**Background**

A drive supplier sells amplifiers to builders of machine tools. It needs an AC servo motor with an absolute encoder for feed axes, made under contract and sold under its own name. Builders must be able to bolt the motor to existing machines and plug in existing cables.

**Goals**

- Rated output: 2 kW at 3000 rpm, without pause, in air of 40 °C. No fan, because coolant mist clogs it.
- Torque: at least 12 N m lasting at standstill, and 42 N m peak.
- Shaft load limits: 2060 N across the tip and 980 N along the shaft towards the motor.
- Bearing life: 20,000 hours at 3000 rpm with 1000 N at the middle of the shaft end.
- Rotor inertia: 0.003 to 0.0045 kg m², to suit the axes.
- Position: 20 bits a turn, with whole turns counted while the power is off.
- Service: the encoder must come off and go back without a new commutation setting.

**Constraints**

- Volume: 20,000 a year.
- Works cost: at most 280 euros.
- Mounting: 176 mm square flange, 114.3 mm pilot 3 mm high, four M12 bolts on a 200 mm circle with 24 mm washers.
- Shaft end: plain, standing 79 mm out of the flange face, with 75 mm usable at 35 mm across.
- Room: at most 165 mm behind the flange face and 160 mm from the axis to the top of the connectors. Only the connectors and what carries them may stand outside the flange's square.
- Mass: at most 14 kg.
- Amplifier: 132 V three-phase, 25 A lasting, 80 A peak. It brakes the axis, and supplies the encoder with 5 V and a 3.6 V battery.
- Cables: a four-contact MS shell 22 plug and a ten-contact CM10 plug, both on the same side.
- Protection: IP67 with the plugs on, except at the shaft, where oil must be kept out.
- Maker: a contract motor factory with machining, presswork, winding, moulding, electronics, heat treatment and painting. It buys castings, forgings, extrusions, sintered parts, rubber, springs and magnets.

# The design

**What the motor has to carry**

2000 W at 314 rad/s is 6.4 N m. The hard cases are elsewhere: 42 N m through every joint between winding and flange, 2060 N on a tip that stands 79 mm out, and heat with no fan. Stations below are in millimetres behind the flange face.

**Decisions**

1. **Bearings 70 mm apart.** A 6208 sits at station 14.5 and a 6305 at 84.5.
   - The tip is 93.5 mm ahead of the front bearing, so 2060 N gives 2060 × 163.5/70 = 4810 N at the front and 2750 N at the rear.
   - With catalogue ratings of 32.5 and 23.4 kN, that is 1700 and 3400 hours at 3000 rpm.
   - With 1000 N at the middle of the shaft end, the front bearing carries 1770 N and lasts 34,000 hours.
   - Using all 165 mm of room would spread the bearings to 88 mm. That raises the 1700 hours only to about 2500, and the 20,000-hour case is met already. I keep the shorter motor.

2. **One bearing held, one free, both allowing for warm aluminium.** Aluminium grows more than steel.
   - At a frame temperature of 85 °C (an estimate still to be tested), the 80 mm front seat opens by 80 × 11e-6 × 65 = 0.06 mm against its ring. The press fit is only 0.015 mm, so a steel plate also clamps the ring.
   - The plate's four M3 screws take the 980 N at 245 N each, or 49 MPa. Their heads are countersunk, because the rotor turns 1 mm behind the plate.
   - The rear ring must slide, so it runs in a pressed-in steel sleeve that grows with it. A wave spring loads it.

3. **Twelve wound teeth, ten poles.** A distributed winding would span 40 mm a pole, with heads about 25 mm high. Coils on single teeth need 11.5 mm. The difference at two ends is 27 mm, and only 18 mm is free.

4. **Turns set by the 132 V.**
   - Each coil has 36 turns. Two coils lie in series and two such pairs in parallel, in star.
   - With a fundamental of about 1.1 T in the gap, the torque constant is 3/√2 × 72 × 0.93 × 1.1 × 0.105 × 0.042 = 0.69 N m/A cold, and about 0.64 hot.
   - At 3000 rpm the cold motor generates 0.69 × 314/√3 = 125 V. Forty turns would give 139 V, more than the supply has.
   - Hot, 6.4 N m takes 10 A and 12 N m takes 19 A.

5. **A core that opens for winding.** The slot openings are 2.5 mm and the wire is 1.3 mm, which leaves 0.6 mm a side for a winding needle. Twelve loose teeth would wind easily but must then be lined up. I stamp a whole ring, sheared behind each slot, with a 0.6 mm hinge left at eleven of the twelve. It opens out, is wound, closes and takes one weld. Sheet of 0.35 mm holds down the iron loss at 250 Hz.

6. **A solid rotor that gives the inertia.**
   - A steel core of 96 mm, with the shaft in it, gives about 0.0028 kg m². Twenty magnets of 16.6 g at 50 mm radius add 0.0008. With the shaft's ends the total is about 0.0038.
   - Twelve teeth and ten poles cog 60 times a turn, every 6°. Two magnet rows turned by 3° cancel the main part.
   - At 3000 rpm each magnet pulls outwards with 0.0166 × 0.05 × 314² = 82 N. A 0.3 mm glass-fibre wrap holds them at about 20 MPa.

7. **An extruded frame between two castings.** A single die-cast cup would need draft, about 1 mm a side over 56 mm at 1°. Boring that off opens pores in a sealed wall that is about 4 mm at its thinnest beside the core. The extrusion is sound right through and brings its grooves with it.
   - The stator is shrunk in with 0.26 mm. At 85 °C the frame has outgrown it by 0.11 mm.
   - 42 N m needs only 0.17 MPa of grip at a friction of 0.15, so no pin is fitted.
   - The corners are scooped. A 24 mm washer clears the frame's bevel by 0.3 mm.

8. **Seals squeezed by metal stops.** O-rings of 1.5 mm lie round the spigots and are squeezed to 1.15 mm end-on. Under the power box, 2 mm of rubber is squeezed to 1.6 mm, because two bare pads of the box land on bare metal. The same pads earth the box. An oil seal runs on the shaft.

9. **An encoder with bearings of its own.** A disc on the motor's shaft would save the coupling, but it would follow the play of the large bearings. An error of 0.005 mm at the 20 mm track is already 0.9 minutes of arc. The disc therefore sits on a spindle in two bonded 688 bearings.
   - A cross-slide coupling drives the spindle. Its sprung jaws take up the play.
   - Unequal dogs and a dowel let the encoder go on one way only. Half a turn off would reverse the torque.
   - A magnet in the spindle's end lets the board count turns on the battery.

10. **A moulded encoder cover, for the cost.** A cast cover would need boring and drilling. A moulding leaves the tool with its seal bore, screw holes and connector boss finished.

**How the pieces are made**

- Brackets, power box and encoder base: A380, die cast, with 0.6 mm of stock on machined faces. Pockets and cored bosses keep the walls even.
- Frame: 6063-T6, extruded, sawn, bored and tapped.
- Laminations: M270-35A from a progressive die, stacked by interlocks.
- Bobbins, magnet cage and coupling slider: PPS-GF40, moulded, for heat. Cover: PBT-GF30.
- Shaft: C45, turned, seal track hardened, seats ground. Rotor core: S355, turned.
- Coupling hubs: sintered, with finished dogs and bore. Bearing retainer: stamped. Spindle and spacer: turned stainless steel. Bearing sleeve: turned C45. Box gasket: die-cut NBR. Circuit boards: FR4.
- Bought: bearings, seals, magnets, optics, connectors, springs and screws.

**Order of assembly**

1. Fit bobbins, pins and films; wind the open core, close it and weld it. Stake and solder the connection board, then varnish.
2. Heat the frame to 150 °C and drop the stator against its shoulder, clocked by the weld's notch.
3. Shrink the core on the shaft; bond cage and magnets; wrap, magnetise and balance. Press on the rear bearing and one coupling hub.
4. Press the front bearing into its bracket and screw the retainer on, since the rotor will hide its screws. Press the rotor in; add circlip and oil seal.
5. Fit the front end to the frame, then the rear bracket with sleeve, dowel and wave spring.
6. Plug in the power leads, screw the earth lead to its own tongue of bare metal, and fit the box.
7. Fit slider and encoder, plug in the harness, close the cover and store the electrical zero.

For service, the cover's four screws uncover the harness plug and the encoder's four screws. The power box tips aside on slack leads. The front frame screws lie against the machine, so the motor must come off before its front end is opened.

**Check against the brief**

- 2 kW at 3000 rpm: to be tested. Cold, only 7 V is left for the winding's own drop. Its inductive part at 250 Hz must be worked out before the winding is fixed; if it is too big, the coils need fewer turns. The winding at about 94 °C is an estimate.
- 12 N m at standstill: 19 A is within the amplifier's 25 A; heating to be tested.
- 42 N m peak: to be tested. The teeth saturate; I expect about 72 A of the 80 A.
- 2060 N and 980 N: met as limits. The shaft sees 37 MPa at its 35 mm shoulder and 34 MPa at the circlip's groove. Trebled by the groove's sharp corners, that is about 100 MPa; C45 stands about 250 MPa in rotating bending. Held without pause, 2060 N wears the front bearing out in 1700 hours.
- 20,000 hours at 1000 N: met for fatigue, 34,000 by calculation; the life of the grease in a warm motor is to be tested.
- Inertia: met, 0.0038 kg m².
- 20 bits and turn counting: provided by detector and board; accuracy to be tested.
- Encoder refit: met. The dowel's play is ±0.18° at the widest hole, or 0.9° electrical. The machine's home position should be checked afterwards.
- Flange, pilot, bolts, shaft end and plugs: met. 176 mm square, 114.3 mm pilot 3 mm high, four 13.5 mm holes on 200 mm, 35 mm shaft with 75 of its 79 mm usable, shell 22 and CM10 receptacles both on top.
- Room: met, 147 mm behind the flange and 141 mm to the top. Only the power box and its receptacle stand outside the flange's square.
- Mass: met, 12 kg.
- IP67, and oil kept out at the shaft: to be tested. The frame's wall is only about 1.2 mm beside the rear O-ring; what the extrusion's tolerance leaves of it is still to be worked out.
- Works cost: not costed; it must be reckoned for 20,000 a year against the 280 euros before tools are ordered. Castings, extrusion, the opening core and the moulded cover serve it.
- Grip of the stator and of the rear bearing's sleeve at the slackest fit and 110 °C: to be tested for the stator, not met for the sleeve. The stator keeps 0.03 mm of its shrink there, or about 0.6 MPa. The sleeve's grip is gone: 0.06 mm of press against 0.07 mm of growth. It needs a tighter press or a lock before release.

design.py (build123d, millimetres) builds the pieces and their assembly, and ends with product, the parts list, where each made piece names the folder of its shop programs. Its other words: bodies: what moves as one, the first standing still; joins: how the copies of a body hold; joints: a tree, each at 0 in the pose drawn; cables: drawn only; order: each copy with the way it comes from, and how far; show: about six seconds of the product at work; stands: false if it is held, hung or bolted down; mounted: what a wall, door or bench holds; set: formed after fitting; part_of: the larger machine; in_place: wound, tied or threaded where it sits; yearly: how many are made in a year; spec: the ratings, loads, sizes and flows of such a product; drives: what moves each axis; tools: tool points with their payload; tolerances: datums, sizes and fits that matter, by piece. Part 1 of 3:

FILE: design.py
"""AC servo motor, 2 kW, 132 V, 3000 rpm, 176 mm flange, with absolute encoder.

Housings and shafts are drawn along their own Z, which is the motor's axis, counted from the flange face; their Y points up.
"""
import math

from build123d import *


# ---- Standard faces: flange for four M12 bolts, 114.3 pilot, straight 35 mm shaft end
FLANGE, FLANGE_T, FLANGE_CORNER_D, FLANGE_EDGE_R = 176, 18, 230, 1
PILOT_D, PILOT_H = 114.3, 3
MOUNT_PCD, MOUNT_HOLE = 200, 13.5
SHAFT_D, SHAFT_OUT, SHAFT_USABLE = 35, 79, 75
AXIS_H = FLANGE / 2

# ---- Winding data: line volts, and the lasting current at stall
VOLTS, STALL_AMPS = 132, 21

# ---- Leads: fluoropolymer wire for 200 C, of 2.5 and 0.08 mm2
LEAD_D, SIGNAL_LEAD_D = 3, 0.8

# ---- Stations along the axis
FRAME_Z0, FRAME_Z1, REAR_Z = 19.5, 75.5, 105
BASE_Z, COVER_FLANGE_Z, END_Z = 113.5, 120, 147
POWER_Z, SIGNAL_Z = 80, 133.5

# ---- Fits and allowances
STOCK = 0.6  # on the machined faces of die castings
PLAY = 0.04  # off a spigot's diameter
LEAD = 0.5  # lead-in chamfers
TAP_DRILL = {3: 2.5, 4: 3.3, 5: 4.2, 8: 6.8}
CLEAR = {3: 3.4, 4: 4.5, 5: 5.5, 8: 9}
CORD, GLAND_W, GLAND_DEPTH = 1.5, 2.2, 1.15  # an O-ring lies stretched round each spigot's root, in a step of the bore's mouth, and is squeezed end-on

# ---- Frame
BODY_W, FACE_W, EDGE_R = 168, 116, 2
SCOOP_BEVEL, SCOOP_R = 8, 13  # room for the washers of the M12 bolts
SIDE_GROOVE_W, SIDE_GROOVE_PITCH = 10.5, 70.5
SIDE_GROOVE_DEPTH = 6
FIN_GROOVE_W, FIN_PITCH, FIN_FIRST, FIN_COUNT, FIN_FLOOR_R = 5, 8, 12.5, 4, 87.5
TIE_PCD, TIE_ANGLE = 182, 31  # four M8 screws at each end, in a pinwheel
TIE_THREAD, TIE_DRILL = 20, 25
FRONT_REGISTER_D, STATOR_D, REAR_REGISTER_D, EXTRUDED_BORE = 159, 160, 161, 157.5

# ---- Stator: a jointed core of twelve wound teeth
TEETH, SHEET_T, SHEETS = 12, 0.35, 120  # thin sheet keeps the iron cool at the rated 250 Hz
STACK = SHEETS * SHEET_T  # the die gauges the strip, and adds or drops sheets to hold this height within 0.25
STACK_Z0 = 27.5
STACK_Z1 = STACK_Z0 + STACK
STATOR_SHRINK, STATOR_BORE = 0.26, 106  # with its joints closed, the slackest fit holds the peak torque with the frame at up to 110 C
TOOTH_W, SHOE_R, YOKE_R, SLOT_OPENING, SHOE_TIP = 16, 56, 70, 2.5, 1.5
HINGE_T, HINGE_HOLE, CUT_W = 0.6, 1.2, 0.02  # the yoke is sheared through behind each slot, up to a thin hinge
SEAM_ANGLE, SEAM_NOTCH = 270, 3  # the one weld lies sunk in this notch, which also clocks the stator in the shrinking fixture
DIMPLE_D, DIMPLE_H, DIMPLE_R, DIMPLE_ANGLE = 2.5, 0.18, 76.5, 7  # interlocks, two a tooth
DIMPLE_PRESS = 0.02  # the peg takes the die's size, the pit the punch's
LINER_T, SADDLE_T, CHEEK_H, SKIRT, COIL_GAP = 1.3, 2, 11.5, STACK / 2 - 1, 0.5
FILM_T, FILM_EAR, FILM_GAP = 0.25, 4, 0.1
WIRE_D, WRAP_Z = 1.3, 9.3
TERMINAL_D, TERMINAL_L, TERMINAL_DEPTH, TERMINAL_AT, TERMINAL_PITCH = 1.5, 12, 5, 71.7, 11
TERMINAL_POST, TERMINAL_POST_H = 4.4, 7.5
PEG_D, PEG_AT, PEG_BOSS_D, PEG_HEAD = 2.8, 55.4, 3.8, (4.4, 0.9)
BOARD_T = 1.6
RING_OD, RING_ID, RING_Z = 150, 84, STACK_Z1 + CHEEK_H
TERMINAL_HOLE, PEG_HOLE, LEAD_HOLE, LEAD_PITCH, LEAD_Y = 1.8, 3, 2.2, 7.62, 48

# ---- Rotor: ten poles in two rows
POLES, MAGNET_L, MAGNET_T, MAGNET_ARC, SKEW, WRAP_T = 10, 20.5, 4, 31, 3, 0.3
CAGE_WEB, CAGE_PLAY, FINGER_L, FINGER_W = 1.5, 0.1, 8, 4.1
CORE_D, CORE_BORE, CORE_SHRINK, CORE_STOP_D, CORE_STOP_T = 96, 42, 0.05, 99, 1
POLE_L = 2 * MAGNET_L + CAGE_WEB
CORE_L = POLE_L + CORE_STOP_T
CORE_Z0, CORE_Z1 = STACK_Z0, STACK_Z0 + CORE_L  # the magnets' stop lies at the rear
COLLAR_D, REAR_SHOULDER_D, STUB_D, STUB_L, STUB_PRESS = 49, 32, 6, 6, 0.016

# ---- Bearings (bore, outside, width) and what holds them
FRONT_BEARING, FRONT_BEARING_Z = (40, 80, 18), 5.5
REAR_BEARING, REAR_BEARING_Z = (25, 62, 17), 76
SMALL_BEARING, SMALL_BEARING_Z, SPACER_L = (8, 16, 5), 114, 3
BEARING_PRESS, BOND_GAP = 0.01, 0.02  # the motor's bearings are pressed on, the encoder's bonded under preload
FRONT_SEAT_PRESS = 0.015  # M6; the retainer also clamps the ring against creep
SLEEVE_D, SLEEVE_L, SLEEVE_PRESS = 67, 20, 0.09
SEAL, SEAL_Z, SEAL_TRACK_D = (40, 62, 6), -2.8, 39.95
CLIP_T, CLIP_GROOVE_D, CLIP_GROOVE_W = 1.75, 37.5, 1.85  # DIN 471 for a 40 mm shaft
RETAINER_OD, RETAINER_ID, RETAINER_T, RETAINER_PCD = 104, 70, 3, 91
RETAINER_Z = FRONT_BEARING_Z + FRONT_BEARING[2]
RETAINER_THREAD = (8, 9.5)  # thread, drill
SUNK_HEAD_D, COUNTERSINK_D = 6.72, 6.9  # M3 to ISO 10642
NIP = 0.2  # the outer ring stands proud of its boss by more than its width strays
WAVE_ROOM, WAVE_T, WAVES = 2.4, 0.6, 4
WAVE_Z = REAR_BEARING_Z + REAR_BEARING[2]
SHAFT_END_Z = WAVE_Z + 0.5

# ---- Front bracket
NOTCH_W, NOTCH_DEPTH = 18, 11.5
FRONT_SPIGOT_Z, FRONT_ROOM_R, FRONT_WALL_Z = STACK_Z0 - 1, 75.5, 5
RECESS_R0, RECESS_R1, RECESS_Z, SEAL_STOP_D = 36, 52, 1.5, 56
FRONT_BOSS_R, FRONT_BOSS_Z, RIB_T, FRONT_RIB_Z = 45.5, RETAINER_Z - NIP, 3, 13.5
FLANGE_WALL = 4

# ---- Rear bracket
REAR_SPIGOT_Z, REAR_ROOM_R, REAR_WALL_Z = STACK_Z1 + 1, 77.2, 100.5
REAR_FLOOR_Z = WAVE_Z + WAVE_ROOM
REAR_BOSS_R, REAR_BOSS_Z, REAR_RIB_Z, SHAFT_HOLE_D = 38.5, REAR_FLOOR_Z - SLEEVE_L, 92, 30
ENCODER_PILOT_D, ENCODER_RECESS_Z = 50, 98.5
MOAT_R0, MOAT_R1, MOAT_Z = 29.5, 35.5, 99  # cores the wall behind the bearing
DOWEL_D, DOWEL_L, DOWEL_DEPTH, DOWEL_R, DOWEL_ANGLE, DOWEL_HOLE = 3, 8, 4.5, 43.5, 28, 3.2  # the encoder goes on one way only
WINDOW_W, WINDOW_L, WINDOW_R = 54, 19, 1.5
EARTH_X, EARTH_TONGUE_W = -21.5, 9  # the earth screw stands on a tongue in the window, on the bare face of the box's seat
REAR_POCKET_WALL, REAR_POCKET_Z, SEAT_POCKET_D = 3.2, 81, 9

# ---- Power box; its own Z points up from the rear bracket's top face, its Y to the shaft end
BOX_W, BOX_H, BOX_BOW, BOX_EDGE_R, BOX_BLEND, BOX_LIFT = 42, 31, 2, 2, 1.2, 0.8
FOOT_W, FOOT_L, FOOT_H, FOOT_Z = 82, 28, 8, 90.5
SHOULDER_W, SHOULDER_TOP_W, SHOULDER_H = 60, 49, 13.5
BOX_SCREW_PITCH = (70, 19.4)
WELL_W, WELL_FLOOR, HOLLOW_W, HOLLOW_L, HOLLOW_H = 35.5, 3.8, 54, 21, 10.5
GASKET_T, GASKET_ROOM, GASKET_W, GASKET_L, GASKET_TONGUE, GASKET_TONGUE_R, GASKET_PLAY = 2, 1.6, 61, 76, 10, 3, 0.2
# Power receptacle: MIL-DTL-5015 shell 22, insert 22-22, thread 1 3/8-18 UNEF
POWER_FLANGE, POWER_FLANGE_T, POWER_HOLES, POWER_H = 41, 2.6, 31.75, 21.3
POWER_THREAD_D, POWER_THREAD_PITCH, POWER_BORE, POWER_PIN_PITCH, POWER_CUP_Z = 34.9, 25.4 / 18, 29, 9, -11
POWER_KEY_ANGLE = 90  # from the shaft end; seen on the pins, A, B, C and D follow the key clockwise
THIN_GASKET_T, THIN_GASKET_ROOM = 0.8, 0.65

# ---- Encoder
ENCODER_W, ENCODER_CORNER_D = 84, 105
COVER_D, COVER_EDGE_R, COVER_BLEND, COVER_PCD, COVER_ANGLE = 80, 2, 1, 90, 55
BOSS_W, BOSS_TOP, BOSS_BLEND = 23, 52.3, 1.5
BASE_PCD, BASE_NOTCH_W, BASE_SEAT_Z = 95, 8.4, 109
COVER_WALL, COVER_BORE, BOSS_HOLE, SIGNAL_PILOT = 2.5, 74.6, 17.5, 2.1
COVER_LEAD, COVER_LEAD_ANGLE = 1.5, 20  # eases the cover over its greased O-ring
BASE_PILOT_Z, BASE_FLOOR_Z = 99.5, 109.5
BASE_RIM_D, BASE_RIM_Z, BASE_RIM_GROOVE_Z = 74.3, 119, 114.7
COVER_CORD, COVER_GROOVE_W, COVER_GROOVE_D = 2, 3, 71.3
TOWER_Z = SMALL_BEARING_Z + 2 * SMALL_BEARING[2] + SPACER_L
LIP_D, LIP_Z = 14, 112.5
BASE_CORE_R = 33.5  # pockets under the posts
POST_R, POST_D, POST_ANGLES, PCB_Z = 29.5, 6.5, (35, 145, 270), 135
PCB_D, PCB_FLAT, PCB_HOLE = 67, 27, 3.2
PCB_PIN_D, PCB_PIN_L, PCB_PIN_DEPTH, PCB_PIN_ANGLES, PCB_PIN_HOLE, PCB_PIN_SLOT = 2.5, 6, 3.5, (215, 0), 2.55, 3.1
TRACK_R, LAMP_D, LAMP_Z, LAMP_SLOT = 20, 5, 122, 3.4  # the light passes the disc at -X
LAMP_PAD_R, LAMP_PAD_PITCH, LAMP_PAD_HOLE = 29.5, 2.6, 0.8
DISC_D, DISC_BORE, DISC_T, DISC_Z, DISC_SEAT_D, SPINDLE_END_Z = 48, 12, 1, 130.3, 24, 132
TURN_MAGNET = (6, 2.5)
GRATING_T, DETECTOR_T, HEADER_Y = 1, 2.2, 23.5
HUB_D, HUB_L, NOSE_D, NOSE_L, DOG_R, DOG_H = 22, 7.6, 10.5, 4.6, 5.3, 3
HUB_SEAT_Z = SMALL_BEARING_Z - 0.4  # the hub is pressed home on the spindle's shoulder, clear of the bearing
DOG_WIDTHS = (4, 3)  # unequal: with the floors of the slider's notches they let the coupling close one way only
SLIDER_L, SLIDER_CORE_R, JAW_T, JAW_RELIEF, JAW_SLIT, JAW_TIP_R = 4, 4.5, 1, 0.25, 1, 9.8
JAW_GRIP = 0.12  # each jaw presses its dog on the fixed flank with 8 N: no backlash up to 0.15 N m, and the disc asks 0.025
# Signal receptacle: CM10, ten pins, bayonet
SIGNAL_FLANGE, SIGNAL_FLANGE_T, SIGNAL_HOLES, SIGNAL_D, SIGNAL_H, SIGNAL_BORE, SIGNAL_CUP_Z = 22.4, 1.5, 16.6, 14.5, 8, 12, -9
SIGNAL_PINS = [(2.4 * (i - (n - 1) / 2), 2.4 * row) for row, n in ((-1, 3), (0, 4), (1, 3)) for i in range(n)]  # contacts 1 to 10
SIGNAL_CONTACTS = {"RQ_P": 1, "RQ_N": 2, "BAT": 4, "GND": 5, "SD_P": 6, "SD_N": 7, "P5": 8, "SHIELD": 10}  # as the amplifier's encoder cable has them

LOW = (Align.CENTER, Align.CENTER, Align.MIN)
HIGH = (Align.CENTER, Align.CENTER, Align.MAX)
TOP_FACE = Plane((0, AXIS_H, POWER_Z), x_dir=(1, 0, 0), z_dir=(0, 1, 0))  # where the power box stands
BOSS_FACE = Plane((0, BOSS_TOP, SIGNAL_Z), x_dir=(1, 0, 0), z_dir=(0, 1, 0))  # where the signal receptacle stands
FOOT_Y = POWER_Z - FOOT_Z


def polar(r, angle):
    return r * math.cos(math.radians(angle)), r * math.sin(math.radians(angle))


def four(pcd, angle):
    return [polar(pcd / 2, angle + 90 * k) for k in range(4)]


def square(pitch_x, pitch_y, y=0):
    return [(i * pitch_x / 2, y + j * pitch_y / 2) for i, j in ((1, 1), (-1, 1), (-1, -1), (1, -1))]


def level(z):
    return Plane.XY.offset(z)


def outline(points, plane=Plane.XY):
    """A closed sketch through corners (x, y), or (x, y, radius) where they are rounded."""
    with BuildSketch(plane) as sketch:
        with BuildLine():
            Polyline([p[:2] for p in points], close=True)
        make_face()
        for x, y, radius in (p for p in points if len(p) > 2):
            fillet(sketch.vertices().sort_by_distance((x, y, 0))[0], radius)
    return sketch.sketch


def section(points):
    """Half a section (r, z), to be revolved about Z."""
    return outline(points, Plane.XZ)


def bore(d, z0, z1):
    return section([(0, z0), (d / 2, z0), (d / 2, z1), (0, z1)])


def ring(d0, d1, z0, z1):
    return section([(d0 / 2, z0), (d1 / 2, z0), (d1 / 2, z1), (d0 / 2, z1)])


def gland(d, z, way):
    """The mouth of a bore that goes in from station z: a step for the O-ring, then a lead-in for the spigot."""
    r, floor = d / 2, z + way * GLAND_DEPTH
    return [(r + GLAND_W, z), (r + GLAND_W, floor), (r + 0.3, floor), (r, floor + way * 0.3)]


def tapped(size, thread, drill):
    """A blind tapped hole that goes down from z = 0."""
    r, core = size / 2, TAP_DRILL[size] / 2
    with BuildPart() as hole:
        revolve(section([(0, 1), (r, 1), (r, -thread), (core, -thread), (core, -drill), (0, -drill - 0.36 * core)]), Axis.Z)
    return hole.part


def pocket(sketch, depth, direction, draft, radius=0.7):
    """What a die's core leaves empty: drafted, and rounded at its floor."""
    with BuildPart() as room:
        extrude(sketch, depth, dir=direction, taper=draft)
        fillet(room.edges().group_by(Axis((0, 0, 0), direction))[-1], radius)
    return room.part


def cast_rib(r0, r1, floor, crest):
    """A drafted rib along X, blended into the wall that it stands on."""
    root, foot = RIB_T / 2 + 0.3, floor + math.copysign(1, floor - crest)
    side = [(root + 1.5, foot), (root + 1.5, floor), (root, floor, 1), (root - 0.35, crest, 0.8)]
    with BuildPart() as rib:
        extrude(outline(side + [(-y, *rest) for y, *rest in side[::-1]], Plane.YZ.offset(r0)), r1 - r0, dir=(1, 0, 0))
    return rib.part


def well(width, screws, column_d, plane):
    """A square opening that leaves a column for a screw in each corner."""
    with BuildSketch(plane) as opening:
        Rectangle(width, width)
        for x, y in screws:
            with Locations((x + math.copysign(column_d / 2, x), y + math.copysign(column_d / 2, y))):
                RectangleRounded(2 * column_d, 2 * column_d, column_d / 3, mode=Mode.SUBTRACT)
        fillet([v for v in opening.vertices() if max(abs(v.X), abs(v.Y)) > width / 2 - 0.01], column_d / 5)
    return opening.sketch


def body_outline(z, bevelled=False):
    """The cross that frame and brackets share: a square with its corners scooped out for the mounting bolts."""
    with BuildSketch(level(z)) as sketch:
        Rectangle(BODY_W, FACE_W)
        Rectangle(FACE_W, FLANGE)
        corners = sketch.vertices().sort_by_distance((0, 0, 0))
        fillet(corners[4:], EDGE_R)
        scoops = sketch.vertices().sort_by_distance((0, 0, 0))[:4]
        if bevelled:
            chamfer(scoops, SCOOP_BEVEL)
            fillet(sketch.vertices().sort_by_distance((0, 0, 0))[:8], EDGE_R)
        else:
            fillet(scoops, SCOOP_R)
    return sketch.sketch


def cut_square(width, corner_d, z, radius):
    with BuildSketch(level(z)) as sketch:
        Rectangle(width, width)
        Circle(corner_d / 2, mode=Mode.INTERSECT)
        fillet(sketch.vertices(), radius)
    return sketch.sketch


# ================================================================ Housing
def frame_profile():
    """The extruded section."""
    with BuildSketch() as sketch:
        add(body_outline(0, bevelled=True))
        with GridLocations(BODY_W, SIDE_GROOVE_PITCH, 2, 2):
            RectangleRounded(2 * SIDE_GROOVE_DEPTH, SIDE_GROOVE_W, 1, mode=Mode.SUBTRACT)
        for x in (side * (FIN_FIRST + k * FIN_PITCH) for side in (1, -1) for k in range(FIN_COUNT)):
            floor = math.sqrt(FIN_FLOOR_R**2 - x**2)
            with Locations((x, floor + 10), (x, -floor - 10)):
                RectangleRounded(FIN_GROOVE_W, 20, 0.8, mode=Mode.SUBTRACT)
        Circle(EXTRUDED_BORE / 2, mode=Mode.SUBTRACT)
    return sketch.sketch


# The registers are finished from the stator's bore after shrinking; they are drawn and cut at their last size
FRAME_BORE = [*gland(REAR_REGISTER_D, FRAME_Z1, -1), (REAR_REGISTER_D / 2, STACK_Z1 + 0.8), (STATOR_D / 2, STACK_Z1), (STATOR_D / 2, STACK_Z0),
              (FRONT_REGISTER_D / 2, STACK_Z0), *gland(FRONT_REGISTER_D, FRAME_Z0, 1)[::-1]]


def make_frame():
    with BuildPart() as frame:
        extrude(Pos(0, 0, FRAME_Z0) * frame_profile(), FRAME_Z1 - FRAME_Z0)
        revolve(section([(0, FRAME_Z1), *FRAME_BORE, (0, FRAME_Z0)]), Axis.Z, mode=Mode.SUBTRACT)
        hole = tapped(8, TIE_THREAD, TIE_DRILL)
        for x, y in four(TIE_PCD, TIE_ANGLE):
            with Locations(Pos(x, y, FRAME_Z1), Pos(x, y, FRAME_Z0) * Rot(180, 0, 0)):
                add(hole, mode=Mode.SUBTRACT)
    return frame.part


def flange_pockets(z):
    """Three pockets in each quarter of the flange's face keep its walls even; they stay clear of the bolts' seats."""
    inner, outer, rib = FRONT_ROOM_R + FLANGE_WALL - 1, AXIS_H - FLANGE_WALL, FLANGE_WALL / 2
    notch, seat = polar(TIE_PCD / 2, TIE_ANGLE)[1] - NOTCH_W / 2 - FLANGE_WALL + 0.5, polar(MOUNT_PCD / 2, 45)[0] - MOUNT_HOLE / 2 - FLANGE_WALL - 1
    beside_notch = [(inner, rib), (outer, rib), (outer, notch), (math.sqrt(inner**2 - notch**2), notch), polar(inner, 13)]
    beside_bolt = [(rib, outer), (rib, inner), *(polar(inner, angle) for angle in (76, 63, 50, 35)), (seat + 10, seat), (seat, seat + 5), (seat, outer - 9), (seat + 6, outer - 3.5),
                   (seat + 12, outer - 3.5), (seat + 12, outer)]
    behind_bolt = [(outer, seat), (outer, seat + 12), (outer - 3.5, seat + 12), (outer - 3.5, seat + 7), (outer - 10, seat)]
    with BuildSketch(level(z)) as pockets:
        for corners in (beside_notch, beside_bolt, behind_bolt):
            with PolarLocations(0, 4):
                add(outline([(x, y, 1.4) for x, y in corners]))
    return pockets.sketch


def screw_notches(z, width):
    """One for each frame screw, open to the flange's edge."""
    with BuildSketch(level(z)) as notches:
        for k, centre in enumerate(four(TIE_PCD, TIE_ANGLE)):
            SlotCenterPoint(Vector(centre) + Vector(polar(10, 90 * k)), centre, width)
    return notches.sketch


FRONT_PARTING = FLANGE_T - 1.1 * FLANGE_EDGE_R
RETAINER_SCREWS = four(RETAINER_PCD, 0)


def front_casting():
    seal, seat, spigot = SEAL[1] / 2 - STOCK, FRONT_BEARING[1] / 2 - STOCK, FRONT_REGISTER_D / 2 + STOCK
    face, back, boss, stop = -STOCK, FRAME_Z0 + STOCK, FRONT_BOSS_Z + STOCK, SEAL_Z + SEAL[2] - STOCK
    with BuildPart() as casting:
        flange = cut_square(FLANGE, FLANGE_CORNER_D, FRONT_PARTING, 1.5)
        extrude(flange, FLANGE_T - FRONT_PARTING, taper=3)
        fillet(casting.edges().group_by(Axis.Z)[-1], FLANGE_EDGE_R)
        extrude(flange, face - FRONT_PARTING, taper=1.2)  # the edges have draft
        extrude(body_outline(FRONT_PARTING), back - FRONT_PARTING, taper=3)
        revolve(bore(2 * FRONT_ROOM_R + 4, face, back), Axis.Z, mode=Mode.SUBTRACT)
        revolve(section([  # seal boss, pilot, front wall, spigot and bearing boss
            (seal, -PILOT_H), (RECESS_R0 - 0.4, -PILOT_H, 0.8), (RECESS_R0, RECESS_Z, 1.5), (RECESS_R1, RECESS_Z, 1.5), (RECESS_R1 + 0.4, -PILOT_H, 0.8),
            (PILOT_D / 2 + STOCK, -PILOT_H), (PILOT_D / 2 + STOCK + 0.2, face, 0.8), (spigot + 1.5, face), (spigot + 1.5, back), (spigot + 0.3, back, 0.8), (spigot, FRONT_SPIGOT_Z),
            (FRONT_ROOM_R, FRONT_SPIGOT_Z, 0.8), (FRONT_ROOM_R - 0.8, FRONT_WALL_Z, 2), (FRONT_BOSS_R + 0.7, FRONT_WALL_Z, 2), (FRONT_BOSS_R, boss), (seat, boss),
            (seat - 0.7, FRONT_BEARING_Z + STOCK, 0.8), (RETAINER_ID / 2, FRONT_BEARING_Z + STOCK), (RETAINER_ID / 2 - 0.6, FRONT_WALL_Z),
            (SEAL_STOP_D / 2 + 0.1, FRONT_WALL_Z), (SEAL_STOP_D / 2 - 0.1, stop), (seal - 0.4, stop, 0.8)]), Axis.Z)
        with PolarLocations(0, 8, start_angle=22.5):
            add(cast_rib(FRONT_BOSS_R - 1.5, FRONT_ROOM_R + 1.5, FRONT_WALL_Z, FRONT_RIB_Z))
        with Locations([(x, y, FRONT_WALL_Z - 1) for x, y in RETAINER_SCREWS]):  # lugs for the retainer's screws, cored from the front
            Cone(4.7, 3.5, boss - FRONT_WALL_Z + 1, align=LOW)
            with Locations((0, 0, RECESS_Z - FRONT_WALL_Z + 1)):
                Cone(2.3, 1.7, FRONT_BOSS_Z - RETAINER_THREAD[1] - 3 - RECESS_Z, align=LOW, mode=Mode.SUBTRACT)
        extrude(screw_notches(face, NOTCH_W + 0.5), NOTCH_DEPTH - face, taper=2, mode=Mode.SUBTRACT)
        add(pocket(flange_pockets(face), FLANGE_T - FLANGE_WALL - face, (0, 0, 1), 2), mode=Mode.SUBTRACT)
        with Locations([(x, y, face) for x, y in four(MOUNT_PCD, 45)]):  # cored holes
            Cone(MOUNT_HOLE / 2 - 1.1, MOUNT_HOLE / 2 - 0.4, FLANGE_T - face, align=LOW, mode=Mode.SUBTRACT)
        with Locations([(x, y, NOTCH_DEPTH) for x, y in four(TIE_PCD, TIE_ANGLE)]):
            Cone(CLEAR[8] / 2 - 0.9, CLEAR[8] / 2 - 0.4, back - NOTCH_DEPTH, align=LOW, mode=Mode.SUBTRACT)
    return casting.part


FRONT_SPIGOT_R = (FRONT_REGISTER_D - PLAY) / 2
FRONT_SEAT_R = (FRONT_BEARING[1] - FRONT_SEAT_PRESS) / 2
FRONT_PILOT = [(PILOT_D / 2 - LEAD, -PILOT_H), (PILOT_D / 2 - 0.005, LEAD - PILOT_H), (PILOT_D / 2 - 0.005, 0)]
FRONT_SEAL_BORE = [(SEAL[1] / 2 + LEAD, -PILOT_H), (SEAL[1] / 2, LEAD - PILOT_H), (SEAL[1] / 2, SEAL_Z + SEAL[2]), (SEAL_STOP_D / 2 - 1, SEAL_Z + SEAL[2])]
FRONT_SPIGOT = [(FRONT_SPIGOT_R - LEAD, FRONT_SPIGOT_Z), (FRONT_SPIGOT_R, FRONT_SPIGOT_Z - LEAD), (FRONT_SPIGOT_R, FRAME_Z0)]
FRONT_SEAT = [(FRONT_SEAT_R + LEAD, FRONT_BOSS_Z), (FRONT_SEAT_R, FRONT_BOSS_Z - LEAD), (FRONT_SEAT_R, FRONT_BEARING_Z), (RETAINER_ID / 2 - 1, FRONT_BEARING_Z)]


def make_front_bracket():
    far = FLANGE_CORNER_D
    with BuildPart() as bracket:
        add(front_casting())
        revolve(section([(0, -PILOT_H), *FRONT_PILOT, (far, 0), (far, -10), (0, -10)]), Axis.Z, mode=Mode.SUBTRACT)
        revolve(section([(0, FRONT_BOSS_Z), (RECESS_R1 + 2, FRONT_BOSS_Z), (RECESS_R1 + 2, FRONT_SPIGOT_Z), *FRONT_SPIGOT, (far, FRAME_Z0), (far, 40), (0, 40)]), Axis.Z, mode=Mode.SUBTRACT)
        for seat in (FRONT_SEAL_BORE, FRONT_SEAT):
            revolve(section([(0, seat[0][1]), *seat, (0, seat[-1][1])]), Axis.Z, mode=Mode.SUBTRACT)
        for places, d in ((four(MOUNT_PCD, 45), MOUNT_HOLE), (four(TIE_PCD, TIE_ANGLE), CLEAR[8])):
            with Locations(places):
                Hole(d / 2)
        with Locations([(x, y, FRONT_BOSS_Z) for x, y in RETAINER_SCREWS]):
            add(tapped(3, *RETAINER_THREAD), mode=Mode.SUBTRACT)
    return bracket.part


BOX_SCREWS, EARTH_SCREW, DOWEL = square(*BOX_SCREW_PITCH, FOOT_Y), (EARTH_X, FOOT_Y), polar(DOWEL_R, DOWEL_ANGLE)


def rear_pockets(z):
    """Pockets that core the heavy corners from behind."""
    inner, end = REAR_ROOM_R + REAR_POCKET_WALL, FACE_W / 2 - REAR_POCKET_WALL - 0.5
    boss = polar(TIE_PCD / 2, TIE_ANGLE)[1] - 6.6

    def beside_room(v0, v1, outer):
        return outline([*((math.sqrt(inner**2 - v**2), v, 1.5) for v in (v1, (v0 + v1) / 2, v0)), (outer, v0, 1.5), (outer, v1, 1.5)])

    with BuildSketch(level(z)) as pockets:
        for angle, half, start in ((0, BODY_W / 2, 23), (90, AXIS_H, FOOT_W / 2), (180, BODY_W / 2, 23), (270, AXIS_H, 2)):
            with Locations(Rot(0, 0, angle)):
                add(beside_room(-end, -start, half - REAR_POCKET_WALL - 0.5))
                if start < boss:
                    add(beside_room(start, boss, half - REAR_POCKET_WALL - 0.5))
                add(outline([(*polar(inner + out, TIE_ANGLE + turn), 1.6) for out, turn in ((0, 3), (7, 5.5), (4, 13), (0, 13))]))
        with Locations(polar(inner + 2.4, 90 + TIE_ANGLE - 2.2)):
            Circle(2.4)
    return pockets.sketch


def rear_slide_cores():
    """What the die's slide forms under the power box: the window for the plug, two pockets and the leads of five screw holes."""
    top = TOP_FACE.offset(1.1)
    with BuildPart() as cores:
        with BuildSketch(top) as window:
            with Locations((0, FOOT_Y)):
                Rectangle(WINDOW_W, WINDOW_L)
            with Locations((EARTH_X + EARTH_TONGUE_W / 2, FOOT_Y)):
                Rectangle(WINDOW_W / 2, EARTH_TONGUE_W, align=(Align.MAX, Align.CENTER), mode=Mode.SUBTRACT)
            fillet(window.vertices(), WINDOW_R)
        extrude(amount=-19, taper=2.2)
        with Locations(top):
            with Locations([(side * BOX_SCREW_PITCH[0] / 2, FOOT_Y) for side in (1, -1)]):
                Cone(SEAT_POCKET_D / 2 - 0.7, SEAT_POCKET_D / 2, 13, align=HIGH)
            with Locations(BOX_SCREWS):
                Cone(1.3, 1.9, 13.5, align=HIGH)
            with Locations(EARTH_SCREW):
                Cone(1.25, 1.6, 9, align=HIGH)
    return cores.part


def rear_casting():
    seat, spigot, pilot = SLEEVE_D / 2 - STOCK, REAR_REGISTER_D / 2 + STOCK, ENCODER_PILOT_D / 2 - STOCK
    face, back, floor = FRAME_Z1 - STOCK, REAR_Z + STOCK, REAR_FLOOR_Z - STOCK
    with BuildPart() as casting:
        extrude(body_outline(face), back - face, taper=0.9)  # the sides have draft
        with BuildSketch(level(face)), Locations((0, AXIS_H - 2)):  # stock for the box's seat
            Rectangle(FOOT_W + 2, 6)
        extrude(amount=back - face, taper=0.9)
        revolve(bore(2 * REAR_ROOM_R + 4, face, back), Axis.Z, mode=Mode.SUBTRACT)
        revolve(section([  # spigot, rear wall, encoder recess and bearing boss
            (REAR_ROOM_R, REAR_SPIGOT_Z), (spigot, REAR_SPIGOT_Z), (spigot + 0.2, face, 0.8), (spigot + 1.5, face), (spigot + 1.5, back),
            (MOAT_R1, back), (MOAT_R1 - 0.4, MOAT_Z, 1.5), (MOAT_R0 + 0.4, MOAT_Z, 1.5), (MOAT_R0, back), (pilot, back),
            (pilot - 0.4, ENCODER_RECESS_Z, 0.8), (SHAFT_HOLE_D / 2, ENCODER_RECESS_Z), (SHAFT_HOLE_D / 2 - 0.3, floor), (seat - 0.7, floor, 0.8), (seat, REAR_BOSS_Z),
            (REAR_BOSS_R, REAR_BOSS_Z, 0.8), (REAR_BOSS_R + 0.8, REAR_WALL_Z, 2), (REAR_ROOM_R - 0.9, REAR_WALL_Z, 2)]), Axis.Z)
        with PolarLocations(0, 7, start_angle=135, angular_range=315):  # the top stays free for the leads
            add(cast_rib(REAR_BOSS_R - 1.5, REAR_ROOM_R + 1.5, REAR_WALL_Z, REAR_RIB_Z))
        for places, z, r in ((four(BASE_PCD, 45), REAR_RIB_Z - 2, 4.2), ([DOWEL], REAR_Z - DOWEL_DEPTH - 2.5, 3.2)):  # bosses for the encoder's screws and dowel
            with Locations([(x, y, z) for x, y in places]):
                Cone(r, r + 0.5, REAR_WALL_Z + 1 - z, align=LOW)
        with Locations([(x, y, face) for x, y in four(TIE_PCD, TIE_ANGLE)]):  # cored screw holes
            Cone(CLEAR[8] / 2 - 0.3, CLEAR[8] / 2 - 1.3, back - face, align=LOW, mode=Mode.SUBTRACT)
        add(pocket(rear_pockets(back), back - REAR_POCKET_Z, (0, 0, -1), 1.6), mode=Mode.SUBTRACT)
        add(rear_slide_cores(), mode=Mode.SUBTRACT)
    return casting.part


REAR_SPIGOT_R = (REAR_REGISTER_D - PLAY) / 2
REAR_SPIGOT = [(REAR_SPIGOT_R - LEAD, REAR_SPIGOT_Z), (REAR_SPIGOT_R, REAR_SPIGOT_Z + LEAD), (REAR_SPIGOT_R, FRAME_Z1)]
REAR_SEAT = [(SLEEVE_D / 2 + LEAD, REAR_BOSS_Z), (SLEEVE_D / 2, REAR_BOSS_Z + LEAD), (SLEEVE_D / 2, REAR_FLOOR_Z), (SHAFT_HOLE_D / 2 - 1, REAR_FLOOR_Z)]
REAR_PILOT_BORE = [*gland(ENCODER_PILOT_D, REAR_Z, -1), (ENCODER_PILOT_D / 2, ENCODER_RECESS_Z), (ENCODER_PILOT_D / 2 - 2, ENCODER_RECESS_Z)]
DOWEL_PRESS, DOWEL_ROOM = 0.01, 0.7  # off the holes of all dowels, and under their ends
BASE_THREAD, BOX_THREAD, EARTH_THREAD = (9.5, 12), (9.5, 12.5), (7.5, 9.7)  # thread, drill


def make_rear_bracket():
    far = FLANGE_CORNER_D
    with BuildPart() as bracket:
        add(rear_casting())
        revolve(section([(0, REAR_SPIGOT_Z), *REAR_SPIGOT, (far, FRAME_Z1), (far, 60), (0, 60)]), Axis.Z, mode=Mode.SUBTRACT)
        revolve(section([(0, REAR_BOSS_Z), *REAR_SEAT, (0, REAR_FLOOR_Z)]), Axis.Z, mode=Mode.SUBTRACT)
        revolve(section([(0, ENCODER_RECESS_Z), *REAR_PILOT_BORE[::-1], (far, REAR_Z), (far, BASE_Z), (0, BASE_Z)]), Axis.Z, mode=Mode.SUBTRACT)
        with Locations(four(TIE_PCD, TIE_ANGLE)):
            Hole(CLEAR[8] / 2, 2 * REAR_Z)
        with Locations([(x, y, REAR_Z) for x, y in four(BASE_PCD, 45)]):
            add(tapped(4, *BASE_THREAD), mode=Mode.SUBTRACT)
        with Locations((*DOWEL, REAR_Z)):
            Hole((DOWEL_D - DOWEL_PRESS) / 2, DOWEL_DEPTH + DOWEL_ROOM)
        with Locations(TOP_FACE):  # seat of the power box
            Box(FLANGE, FLANGE, 5, align=LOW, mode=Mode.SUBTRACT)
            with Locations(BOX_SCREWS):
                add(tapped(5, *BOX_THREAD), mode=Mode.SUBTRACT)
            with Locations(EARTH_SCREW):
                add(tapped(4, *EARTH_THREAD), mode=Mode.SUBTRACT)
    return bracket.part


SLEEVE_R0, SLEEVE_R1 = REAR_BEARING[1] / 2 + 0.005, (SLEEVE_D + SLEEVE_PRESS) / 2  # the outer ring slides
SLEEVE_INSIDE = [(SLEEVE_R0 + LEAD, 0), (SLEEVE_R0, LEAD), (SLEEVE_R0, SLEEVE_L)]
SLEEVE_OUTSIDE = [(SLEEVE_R1 - LEAD, SLEEVE_L), (SLEEVE_R1, SLEEVE_L - 1.5), (SLEEVE_R1, 0)]


def make_bearing_sleeve():
    # Its bore is finished in the bracket, after pressing; it is drawn and cut at that size
    with BuildPart() as sleeve:
        revolve(section(SLEEVE_INSIDE + SLEEVE_OUTSIDE), Axis.Z)
    return sleeve.part


def make_bearing_retainer():
    with BuildPart() as plate:
        revolve(ring(RETAINER_ID, RETAINER_OD, 0, RETAINER_T), Axis.Z)
        with Locations([(x, y, RETAINER_T) for x, y in RETAINER_SCREWS]):
            CounterSinkHole(CLEAR[3] / 2, COUNTERSINK_D / 2, counter_sink_angle=90)
    return plate.part


POWER_SCREWS, POWER_THREAD = square(POWER_HOLES, POWER_HOLES), (8, 10)


def box_hollow():
    """The room in the foot, over the window."""
    with BuildPart() as hollow:
        for z, width, length in ((BOX_LIFT, HOLLOW_W, HOLLOW_L), (FOOT_H - 2, HOLLOW_W - 0.8, HOLLOW_L - 0.7), (HOLLOW_H, BOX_W + 1, HOLLOW_L - 1.4)):
            with BuildSketch(level(z)), Locations((0, FOOT_Y)):
                RectangleRounded(width, length, 2)
        loft(ruled=True)
    return hollow.part


def gasket_bed(z, margin):
    """Where the gasket lies, between the two pads; it is open at the back, and at the front beside the overhang."""
    with BuildSketch(level(z)) as bed:
        with Locations((0, FOOT_Y)):
            Rectangle(GASKET_W + margin, FOOT_L + 10)
            RectangleRounded(GASKET_L + margin, GASKET_TONGUE + margin, GASKET_TONGUE_R)
        with Locations((0, FOOT_Y + (FOOT_L + GASKET_PLAY) / 2)):
            Rectangle(BOX_W + 4, 10, align=(Align.CENTER, Align.MIN), mode=Mode.SUBTRACT)
    return bed.sketch


def box_casting():
    half = BOX_W / 2 + 0.6  # at the foot; the draft brings it to size at the top
    with BuildPart() as casting:
        with BuildSketch(level(BOX_LIFT)), Locations((0, FOOT_Y)):
            RectangleRounded(FOOT_W, FOOT_L, 1.5)
        extrude(amount=FOOT_H - BOX_LIFT, taper=2)
        for z, width, length in ((FOOT_H, SHOULDER_W, FOOT_L - 0.6), (SHOULDER_H, SHOULDER_TOP_W, FOOT_L - 1.1)):  # sloping shoulders over the hollow
            with BuildSketch(level(z)), Locations((0, FOOT_Y)):
                RectangleRounded(width, length, BOX_EDGE_R)
        loft()
        fillet(casting.edges().group_by(Axis.Z)[-1], BOX_BLEND)
        with BuildSketch(level(BOX_LIFT)) as plan:
            with BuildLine():
                Polyline((-half, half), (-half, -half), (half, -half), (half, half))
                SagittaArc((half, half), (-half, half), -BOX_BOW)
            make_face()
            fillet(plan.vertices(), BOX_EDGE_R)
        extrude(amount=BOX_H + STOCK - BOX_LIFT, taper=1.2)
        fillet([edge for edge in casting.edges(Select.NEW) if edge.center().Z > GASKET_ROOM], BOX_BLEND)
        with BuildSketch(level(BOX_LIFT)):  # the screws draw two bare pads down on bare metal, which sets the gasket's squeeze and earths the box
            with Locations((0, FOOT_Y)):
                RectangleRounded(FOOT_W, FOOT_L, 1.5)
            add(gasket_bed(0, -STOCK), mode=Mode.SUBTRACT)
        extrude(amount=-BOX_LIFT - STOCK, taper=4)
        add(box_hollow(), mode=Mode.SUBTRACT)
        add(pocket(well(WELL_W, POWER_SCREWS, 6.4, level(BOX_H + STOCK)), BOX_H + STOCK - WELL_FLOOR, (0, 0, -1), 1.3, 0.6), mode=Mode.SUBTRACT)
    return casting.part


def make_power_box():
    with BuildPart() as box:
        add(box_casting())
        split(bisect_by=level(BOX_H), keep=Keep.BOTTOM)
        split(bisect_by=level(0), keep=Keep.TOP)
        extrude(gasket_bed(0, GASKET_PLAY), GASKET_ROOM, mode=Mode.SUBTRACT)
        with Locations(BOX_SCREWS):
            Hole(CLEAR[5] / 2)
        with Locations([(x, y, BOX_H) for x, y in POWER_SCREWS]):
            add(tapped(3, *POWER_THREAD), mode=Mode.SUBTRACT)
    return box.part


def make_box_gasket():
    with BuildPart() as gasket:
        with BuildSketch():
            RectangleRounded(GASKET_W, FOOT_L, 1.5)
            RectangleRounded(GASKET_L, GASKET_TONGUE, GASKET_TONGUE_R)  # tongues, located by the box's pads
            RectangleRounded(HOLLOW_W, HOLLOW_L, 2, mode=Mode.SUBTRACT)
        extrude(amount=GASKET_T)
    return gasket.part


# ================================================================ Stator
HALF_PITCH = 180 / TEETH
TOOTH_ANGLES = [HALF_PITCH * (2 * k + 1) for k in range(TEETH)]


def sector_width(r, gap):
    """Half the width of a tooth's sector at r, less a gap."""
    return r * math.tan(math.radians(HALF_PITCH)) - gap


def turned(point, angle):
    """A corner (x, y), or (x, y, radius), turned about the axis."""
    x, y, _ = Vector(point[:2]).rotate(Axis.Z, angle)
    return x, y, *point[2:]


RING_R, SLOT_FLOOR_R = (STATOR_D + STATOR_SHRINK) / 2, YOKE_R / math.cos(math.radians(HALF_PITCH))
HINGE_R = RING_R - HINGE_T - HINGE_HOLE / 2
SLOT_ANGLES = [angle - HALF_PITCH for angle in TOOTH_ANGLES]
HINGES = [polar(HINGE_R, angle) for angle in SLOT_ANGLES if angle != SEAM_ANGLE]
DIMPLES = [polar(DIMPLE_R, angle + side * DIMPLE_ANGLE) for angle in TOOTH_ANGLES for side in (1, -1)]


def slot_corners():
    """The slot that lies along X, drawn on into the bore."""
    tip = HALF_PITCH - math.degrees(SLOT_OPENING / STATOR_BORE)
    tooth = [polar(STATOR_BORE / 2 - 2, tip), (*polar(STATOR_BORE / 2 + SHOE_TIP, tip), 0.5), (SHOE_R, TOOTH_W / 2, 0.5), (YOKE_R, TOOTH_W / 2, 0.3)]
    side = [turned(corner, -HALF_PITCH) for corner in tooth]
    return [*side, (SLOT_FLOOR_R, 0), *((x, -y, *radius) for x, y, *radius in side[::-1])]


def make_stator_lamination():
    """Stamped round and stacked in the die. The stack is opened out at its hinges for winding, then closed on a mandrel and welded."""
    with BuildPart() as sheet:
        with BuildSketch():
            Circle(RING_R)
            Circle(STATOR_BORE / 2, mode=Mode.SUBTRACT)
            with PolarLocations(0, TEETH):
                add(outline(slot_corners()), mode=Mode.SUBTRACT)
            with PolarLocations(HINGE_R, TEETH):
                Rectangle(HINGE_R - YOKE_R, CUT_W, align=(Align.MAX, Align.CENTER), mode=Mode.SUBTRACT)
            with Locations(HINGES):
                Circle(HINGE_HOLE / 2, mode=Mode.SUBTRACT)
            with Locations(polar(RING_R, SEAM_ANGLE)):
                Circle(SEAM_NOTCH / 2, mode=Mode.SUBTRACT)
        extrude(amount=SHEET_T)
        with Locations(DIMPLES):
            Cylinder(DIMPLE_D / 2, SHEET_T + DIMPLE_H, align=LOW)
            Cylinder((DIMPLE_D - DIMPLE_PRESS) / 2, DIMPLE_H, align=LOW, mode=Mode.SUBTRACT)
    return sheet.part


WINDING_R0, WINDING_R1, BARREL = SHOE_R + LINER_T, YOKE_R - LINER_T, TOOTH_W / 2 + LINER_T  # the room for the wire, inside the bobbin
TERMINALS = [(TERMINAL_AT, way * TERMINAL_PITCH / 2) for way in (-1, 1)]


def make_insulator():
    """Half a bobbin. Its origin lies on the motor's axis, level with the end of the stack."""
    r0, r1, side = WINDING_R0, WINDING_R1, TOOTH_W / 2
    w0, w1 = sector_width(SHOE_R, COIL_GAP), sector_width(r1, COIL_GAP)
    with BuildPart() as insulator:
        for way in (1, -1):  # skirts
            extrude(outline([(SHOE_R, way * side, 0.5), (YOKE_R, way * side, 0.5), (YOKE_R, way * w1), (r1, way * w1), (r1, way * BARREL, 0.3),
                             (r0, way * BARREL, 0.3), (r0, way * w0), (SHOE_R, way * w0)][::way]), SKIRT, dir=(0, 0, -1), taper=0.52)
        with BuildSketch():  # cheeks
            with Locations((SHOE_R + LINER_T / 2, 0)):
                Rectangle(LINER_T, 2 * w0)
            with Locations((YOKE_R - LINER_T / 2, 0)):
                Rectangle(LINER_T, 2 * w1)
        extrude(amount=CHEEK_H, taper=0.6)
        saddle = [(-BARREL, 0), (BARREL, 0), (BARREL, SADDLE_T, 1.9), (-BARREL, SADDLE_T, 1.9)]
        extrude(outline(saddle, Plane.YZ.offset(SHOE_R + LINER_T / 2)), YOKE_R - SHOE_R - LINER_T, dir=(1, 0, 0))
    return insulator.part


def terminal_moulding():
    """The rear half of the bobbin as moulded: two posts for the terminal pins, and a peg that leads the connection board on."""
    head_d, head_h = PEG_HEAD
    with BuildPart() as moulding:
        add(make_insulator())
        with BuildSketch(), Locations([(x - 0.3, y) for x, y in TERMINALS]):
            RectangleRounded(TERMINAL_POST + 0.2, TERMINAL_POST, 0.6)
        extrude(amount=TERMINAL_POST_H, taper=0.6)
        with BuildSketch(level(TERMINAL_POST_H)), Locations([(YOKE_R, y) for _, y in TERMINALS]):  # the wire crosses the cheek to its pin
            Rectangle(2 * LINER_T + 1, TERMINAL_POST + 0.4)
        extrude(amount=CHEEK_H, taper=-1, mode=Mode.SUBTRACT)
        with BuildSketch(level(SADDLE_T)), Locations([(YOKE_R, y) for _, y in TERMINALS]):  # the start of the winding runs down a groove, past all layers
            Rectangle(LINER_T + 0.5, WIRE_D + 0.2, align=(Align.MAX, Align.CENTER))
        extrude(amount=CHEEK_H, taper=-0.6, mode=Mode.SUBTRACT)
        with Locations([(x, y, TERMINAL_POST_H) for x, y in TERMINALS]):
            Hole((TERMINAL_D - 0.014) / 2, TERMINAL_DEPTH)
        with Locations((PEG_AT, 0)):
            Cone(PEG_BOSS_D / 2 - 0.05, PEG_BOSS_D / 2 - 0.17, CHEEK_H, align=LOW)
            with Locations((0, 0, CHEEK_H)):
                Cylinder(PEG_D / 2, BOARD_T + head_h * (head_d / PEG_D) ** 2, align=LOW)
        chamfer(moulding.edges().sort_by(Axis.Z)[-1], LEAD)
    return moulding.part


def make_terminal_insulator():
    """With its peg hot-staked over the connection board."""
    with BuildPart() as insulator:
        add(terminal_moulding())
        with Locations((PEG_AT, 0, CHEEK_H + BOARD_T)):
            Cylinder(PEG_D, CHEEK_H, align=LOW, mode=Mode.SUBTRACT)
            Cylinder(PEG_HEAD[0] / 2, PEG_HEAD[1], align=LOW)
    return insulator.part


def flap_line(x, depth):
    """How far from the tooth's middle the film's flap lies at x, so deep under its outer face."""
    return sector_width(x, (FILM_GAP + depth) / math.cos(math.radians(HALF_PITCH)))


def film_corners(depth):
    """A face of the film, from its edge at the shoe to the end of its flap."""
    r0, r1, radius = WINDING_R0 + depth, WINDING_R1 - depth, 2 * FILM_T - depth
    end = SHOE_R + 0.5 + depth * math.sin(math.radians(HALF_PITCH))
    return [(r0, sector_width(SHOE_R, COIL_GAP)), (r0, BARREL + depth, radius), (r1, BARREL + depth, radius), (r1, flap_line(r1, depth), radius), (end, flap_line(end, depth))]

def make_slot_film():
    """It lines the bobbin across the joint of its halves; its flap is folded over the wound coil and parts the phases. All paths to the core are over 4 long."""
    with BuildPart() as film:
        extrude(outline(film_corners(0) + film_corners(FILM_T)[::-1]), STACK / 2 + FILM_EAR, both=True)
        with Locations([(SHOE_R, BARREL + 2 * FILM_T, way * (STACK / 2 + FILM_EAR)) for way in (1, -1)]):  # the wire turns over the saddle here
            Box(YOKE_R, 1, 2 * FILM_EAR, align=(Align.CENTER, Align.MAX, Align.CENTER), mode=Mode.SUBTRACT)
    return film.part


def make_coil():
    """36 turns of 1.3 mm wire in six layers, neighbours wound in opposite senses; each end is wrapped round a terminal pin. Drawn as the envelope"""
    width, length, wire = 2 * (BARREL + FILM_T), STACK + 2 * SADDLE_T, WIRE_D / 2
    radii, wrap = (WINDING_R0 + FILM_T, WINDING_R1 - FILM_T), STACK / 2 + WRAP_Z
    (_, start), (_, finish), groove = *TERMINALS, YOKE_R - wire
    with BuildPart() as coil:
        for r in radii:
            build = flap_line(r, FILM_T) - width / 2
            with BuildSketch(Plane.YZ.offset(r)):
                RectangleRounded(width + 2 * build, length + 2 * build, build + 1.9)
        loft()
        with BuildSketch(Plane.YZ.offset(radii[0])):
            RectangleRounded(width, length, 1.9)
        extrude(amount=radii[1] - radii[0], mode=Mode.SUBTRACT)
        chamfer([edge for face in coil.faces().filter_by(Axis.X) for edge in face.edges()], 0.4)
        with Locations([(x, y, wrap) for x, y in TERMINALS]):
            Torus(TERMINAL_D / 2 + wire, wire)
        with Locations((groove, start, length / 2 + 0.1)):
            Cylinder(wire, wrap + wire - length / 2, align=LOW)
        for y, z, end in ((start, length / 2 + WIRE_D, groove), (finish, wrap, TERMINAL_AT - TERMINAL_D)):
            with Locations(Pos(end, y, z) * Rot(0, 90, 0)):
                Cylinder(wire - 0.05, 3, align=HIGH)
    return coil.part


COIL_PADS = [turned(pin, angle) for angle in TOOTH_ANGLES for pin in TERMINALS]
PEGS = [polar(PEG_AT, angle) for angle in TOOTH_ANGLES]
LEAD_PADS = [(k * LEAD_PITCH, LEAD_Y) for k in (-1, 0, 1)]


def make_connection_board():
    with BuildPart() as board:
        revolve(ring(RING_ID, RING_OD, 0, BOARD_T), Axis.Z)
        for places, d in ((COIL_PADS, TERMINAL_HOLE), (PEGS, PEG_HOLE), (LEAD_PADS, LEAD_HOLE)):
            with Locations(places):
                Hole(d / 2)
    return board.part


# ================================================================ Rotor
def shaft_steps():
    """Each step of the shaft, from the output end: diameter, and the station where it ends."""
    return [(SHAFT_D + 0.005, SHAFT_USABLE - SHAFT_OUT), (SEAL_TRACK_D, FRONT_BEARING_Z - CLIP_GROOVE_W), (CLIP_GROOVE_D, FRONT_BEARING_Z),
            (FRONT_BEARING[0] + BEARING_PRESS, RETAINER_Z), (COLLAR_D, CORE_Z0), (CORE_BORE + CORE_SHRINK, CORE_Z1), (REAR_SHOULDER_D, REAR_BEARING_Z),
            (REAR_BEARING[0] + BEARING_PRESS, SHAFT_END_Z), (STUB_D + STUB_PRESS, SHAFT_END_Z + STUB_L)]


CENTRE_HOLES = (6, 2.5)  # across the mouth, 60 degrees


def centre_depth(d):
    return d / 2 / math.tan(math.radians(30))


def shaft_profile():
    (r0, z0), (r1, z1), (r2, z2), (r3, z3), (r4, z4), (r5, z5), (r6, z6), (r7, z7), (r8, z8) = [(d / 2, z) for d, z in shaft_steps()]
    return [(r0 - 1, -SHAFT_OUT), (r0, 1 - SHAFT_OUT), (r0, z0, 0.8), (r1 - LEAD, z0), (r1, z0 + 1), (r1, z1), (r2, z1), (r2, z2), (r3, z2), (r3, z3, 0.8),
            (r4 - LEAD, z3), (r4, z3 + LEAD), (r4, z4 - LEAD), (r4 - LEAD, z4), (r5, z4, 0.8), (r5, z5 - 1), (r5 - LEAD, z5), (r6, z5, 0.8), (r6, z6 - LEAD), (r6 - LEAD, z6),
            (r7, z6, 0.8), (r7, z7 - LEAD), (r7 - LEAD, z7), (r8, z7, LEAD), (r8, z8 - LEAD), (r8 - 0.3, z8)]


def make_shaft():
    (front, rear), end = CENTRE_HOLES, SHAFT_END_Z + STUB_L
    with BuildPart() as shaft:
        revolve(section([(0, centre_depth(front) - SHAFT_OUT), (front / 2, -SHAFT_OUT), *shaft_profile(), (rear / 2, end), (0, end - centre_depth(rear))]), Axis.Z)
    return shaft.part


CORE_OUTSIDE = [(CORE_D / 2 - LEAD, CORE_L), (CORE_D / 2, CORE_L - LEAD), (CORE_D / 2, CORE_STOP_T), (CORE_STOP_D / 2, CORE_STOP_T), (CORE_STOP_D / 2, 0)]
CORE_INSIDE = [(CORE_BORE / 2 + 1, CORE_L), (CORE_BORE / 2, CORE_L - 1), (CORE_BORE / 2, 1), (CORE_BORE / 2 + 1, 0)]


def make_rotor_core():
    with BuildPart() as core:
        revolve(section(CORE_OUTSIDE + CORE_INSIDE[::-1]), Axis.Z)
    return core.part


def make_magnet():
    r0, r1 = CORE_D / 2 + 0.03, CORE_D / 2 + MAGNET_T
    with BuildPart() as magnet:
        revolve(section([(r0, LEAD), (r0 + LEAD, 0), (r1, 0), (r1, MAGNET_L), (r0 + LEAD, MAGNET_L), (r0, MAGNET_L - LEAD)]), Axis.Z, MAGNET_ARC)
    return magnet.part


CAGE_R, CAGE_T = CORE_D / 2 + CAGE_PLAY, MAGNET_T - CAGE_PLAY
FINGER_R, FINGER_ANGLE = CAGE_R + CAGE_T / 2, (MAGNET_ARC + 360 / POLES) / 2


def make_magnet_cage():
    """A ring between the two rows of magnets. Its fingers set the pitch of each row, and the skew between them."""
    with BuildPart() as cage:
        revolve(ring(2 * CAGE_R, 2 * (CAGE_R + CAGE_T), 0, CAGE_WEB), Axis.Z)
        for row, way in enumerate((-1, 1)):
            with BuildSketch(level(row * CAGE_WEB)):
                with PolarLocations(FINGER_R, POLES, start_angle=FINGER_ANGLE + row * SKEW):
                    Rectangle(CAGE_T - 0.2, FINGER_W)
            extrude(amount=way * FINGER_L, taper=0.55)
    return cage.part


def make_magnet_wrap():
    with BuildPart() as wrap:
        revolve(ring(CORE_D + 2 * MAGNET_T, CORE_D + 2 * (MAGNET_T + WRAP_T), 0, POLE_L), Axis.Z)
    return wrap.part


# ================================================================ Encoder
def base_casting():
    pilot, rim, seat = ENCODER_PILOT_D / 2 + STOCK, BASE_RIM_D / 2 + STOCK, SMALL_BEARING[1] / 2 - STOCK
    face, back, front, rim_top, tower = REAR_Z - STOCK, BASE_Z + STOCK, BASE_PILOT_Z, BASE_RIM_Z, TOWER_Z
    with BuildPart() as casting:
        extrude(cut_square(ENCODER_W, ENCODER_CORNER_D, face, 1.5), back - face, taper=1.8)
        revolve(bore(BASE_RIM_D - 2, front, tower), Axis.Z, mode=Mode.SUBTRACT)
        revolve(section([  # pilot, floor, rim for the cover, bearing tower and the room for the coupling
            (pilot - 4.6, front), (pilot, front), (pilot + 0.3, face), (rim + 0.3, face), (rim + 0.3, back), (rim, rim_top), (rim - 4.6, rim_top),
            (rim - 5.2, BASE_FLOOR_Z, 1), (15.5, BASE_FLOOR_Z, 1), (11.7, LIP_Z + 4, 3), (11.2, tower), (seat, tower), (seat - 0.6, SMALL_BEARING_Z + STOCK),
            (LIP_D / 2 - STOCK, SMALL_BEARING_Z + STOCK), (LIP_D / 2 - STOCK - 0.2, LIP_Z), (HUB_D / 2 - 3, LIP_Z, 1), (HUB_D / 2 + 1, BASE_FLOOR_Z + 0.5, 1),
            (HUB_D / 2 + 1.6, REAR_Z, 1), (pilot - 5, REAR_Z, 1)]), Axis.Z)
        with Locations([(*polar(POST_R, angle), BASE_FLOOR_Z - 1) for angle in POST_ANGLES + PCB_PIN_ANGLES]):  # posts for the board's screws and dowels
            Cone(POST_D / 2 + 0.8, POST_D / 2, PCB_Z + STOCK - BASE_FLOOR_Z + 1, align=LOW)
        with Locations([(*polar(BASE_CORE_R, angle), face) for angle in POST_ANGLES + PCB_PIN_ANGLES]):  # cored from below
            Cone(3.5, 3, BASE_FLOOR_Z - face - 1, align=LOW, mode=Mode.SUBTRACT)
        with BuildSketch(level(BASE_FLOOR_Z - 1)):  # webs from the posts to the rim
            for angle in POST_ANGLES + PCB_PIN_ANGLES:
                SlotCenterPoint(polar(POST_R + 1.5, angle), polar(POST_R, angle), POST_D + 2.2)
        extrude(amount=rim_top - BASE_FLOOR_Z + 1, taper=2)
        with Locations((-TRACK_R, 0, BASE_FLOOR_Z - 1)):  # the lamp's tower, slit for its leads
            Cone(5.6, 5, TOWER_Z - BASE_FLOOR_Z + 1, align=LOW)
        with BuildSketch(level(TOWER_Z)):
            with Locations((-TRACK_R - 3, 0)):
                SlotCenterToCenter(6, LAMP_SLOT + 0.6)
        extrude(amount=BASE_Z - TOWER_Z, taper=2.7, mode=Mode.SUBTRACT)
        with BuildSketch(level(back)):  # notches for the screws' heads, open to the corners
            with PolarLocations(BASE_PCD / 2 + 4, 4, start_angle=45):
                SlotCenterToCenter(8, BASE_NOTCH_W + 0.3)
        extrude(amount=BASE_SEAT_Z - back, taper=4.5, mode=Mode.SUBTRACT)
    return casting.part


BASE_PILOT_R = (ENCODER_PILOT_D - PLAY) / 2
BASE_PILOT = [(BASE_PILOT_R - LEAD, BASE_PILOT_Z), (BASE_PILOT_R, BASE_PILOT_Z + LEAD), (BASE_PILOT_R, REAR_Z)]
BASE_RIM = [(BASE_RIM_D / 2 - LEAD, BASE_RIM_Z), (BASE_RIM_D / 2, BASE_RIM_Z - LEAD), (BASE_RIM_D / 2, BASE_Z)]
BASE_SEAT_R = (SMALL_BEARING[1] + BOND_GAP) / 2
BASE_SEAT = [(BASE_SEAT_R + 0.3, TOWER_Z), (BASE_SEAT_R, TOWER_Z - 0.3), (BASE_SEAT_R, SMALL_BEARING_Z), (LIP_D / 2, SMALL_BEARING_Z), (LIP_D / 2, LIP_Z - 0.5)]
POSTS, POST_THREAD = [polar(POST_R, angle) for angle in POST_ANGLES], (6, 8)
PCB_PINS = [polar(POST_R, angle) for angle in PCB_PIN_ANGLES]
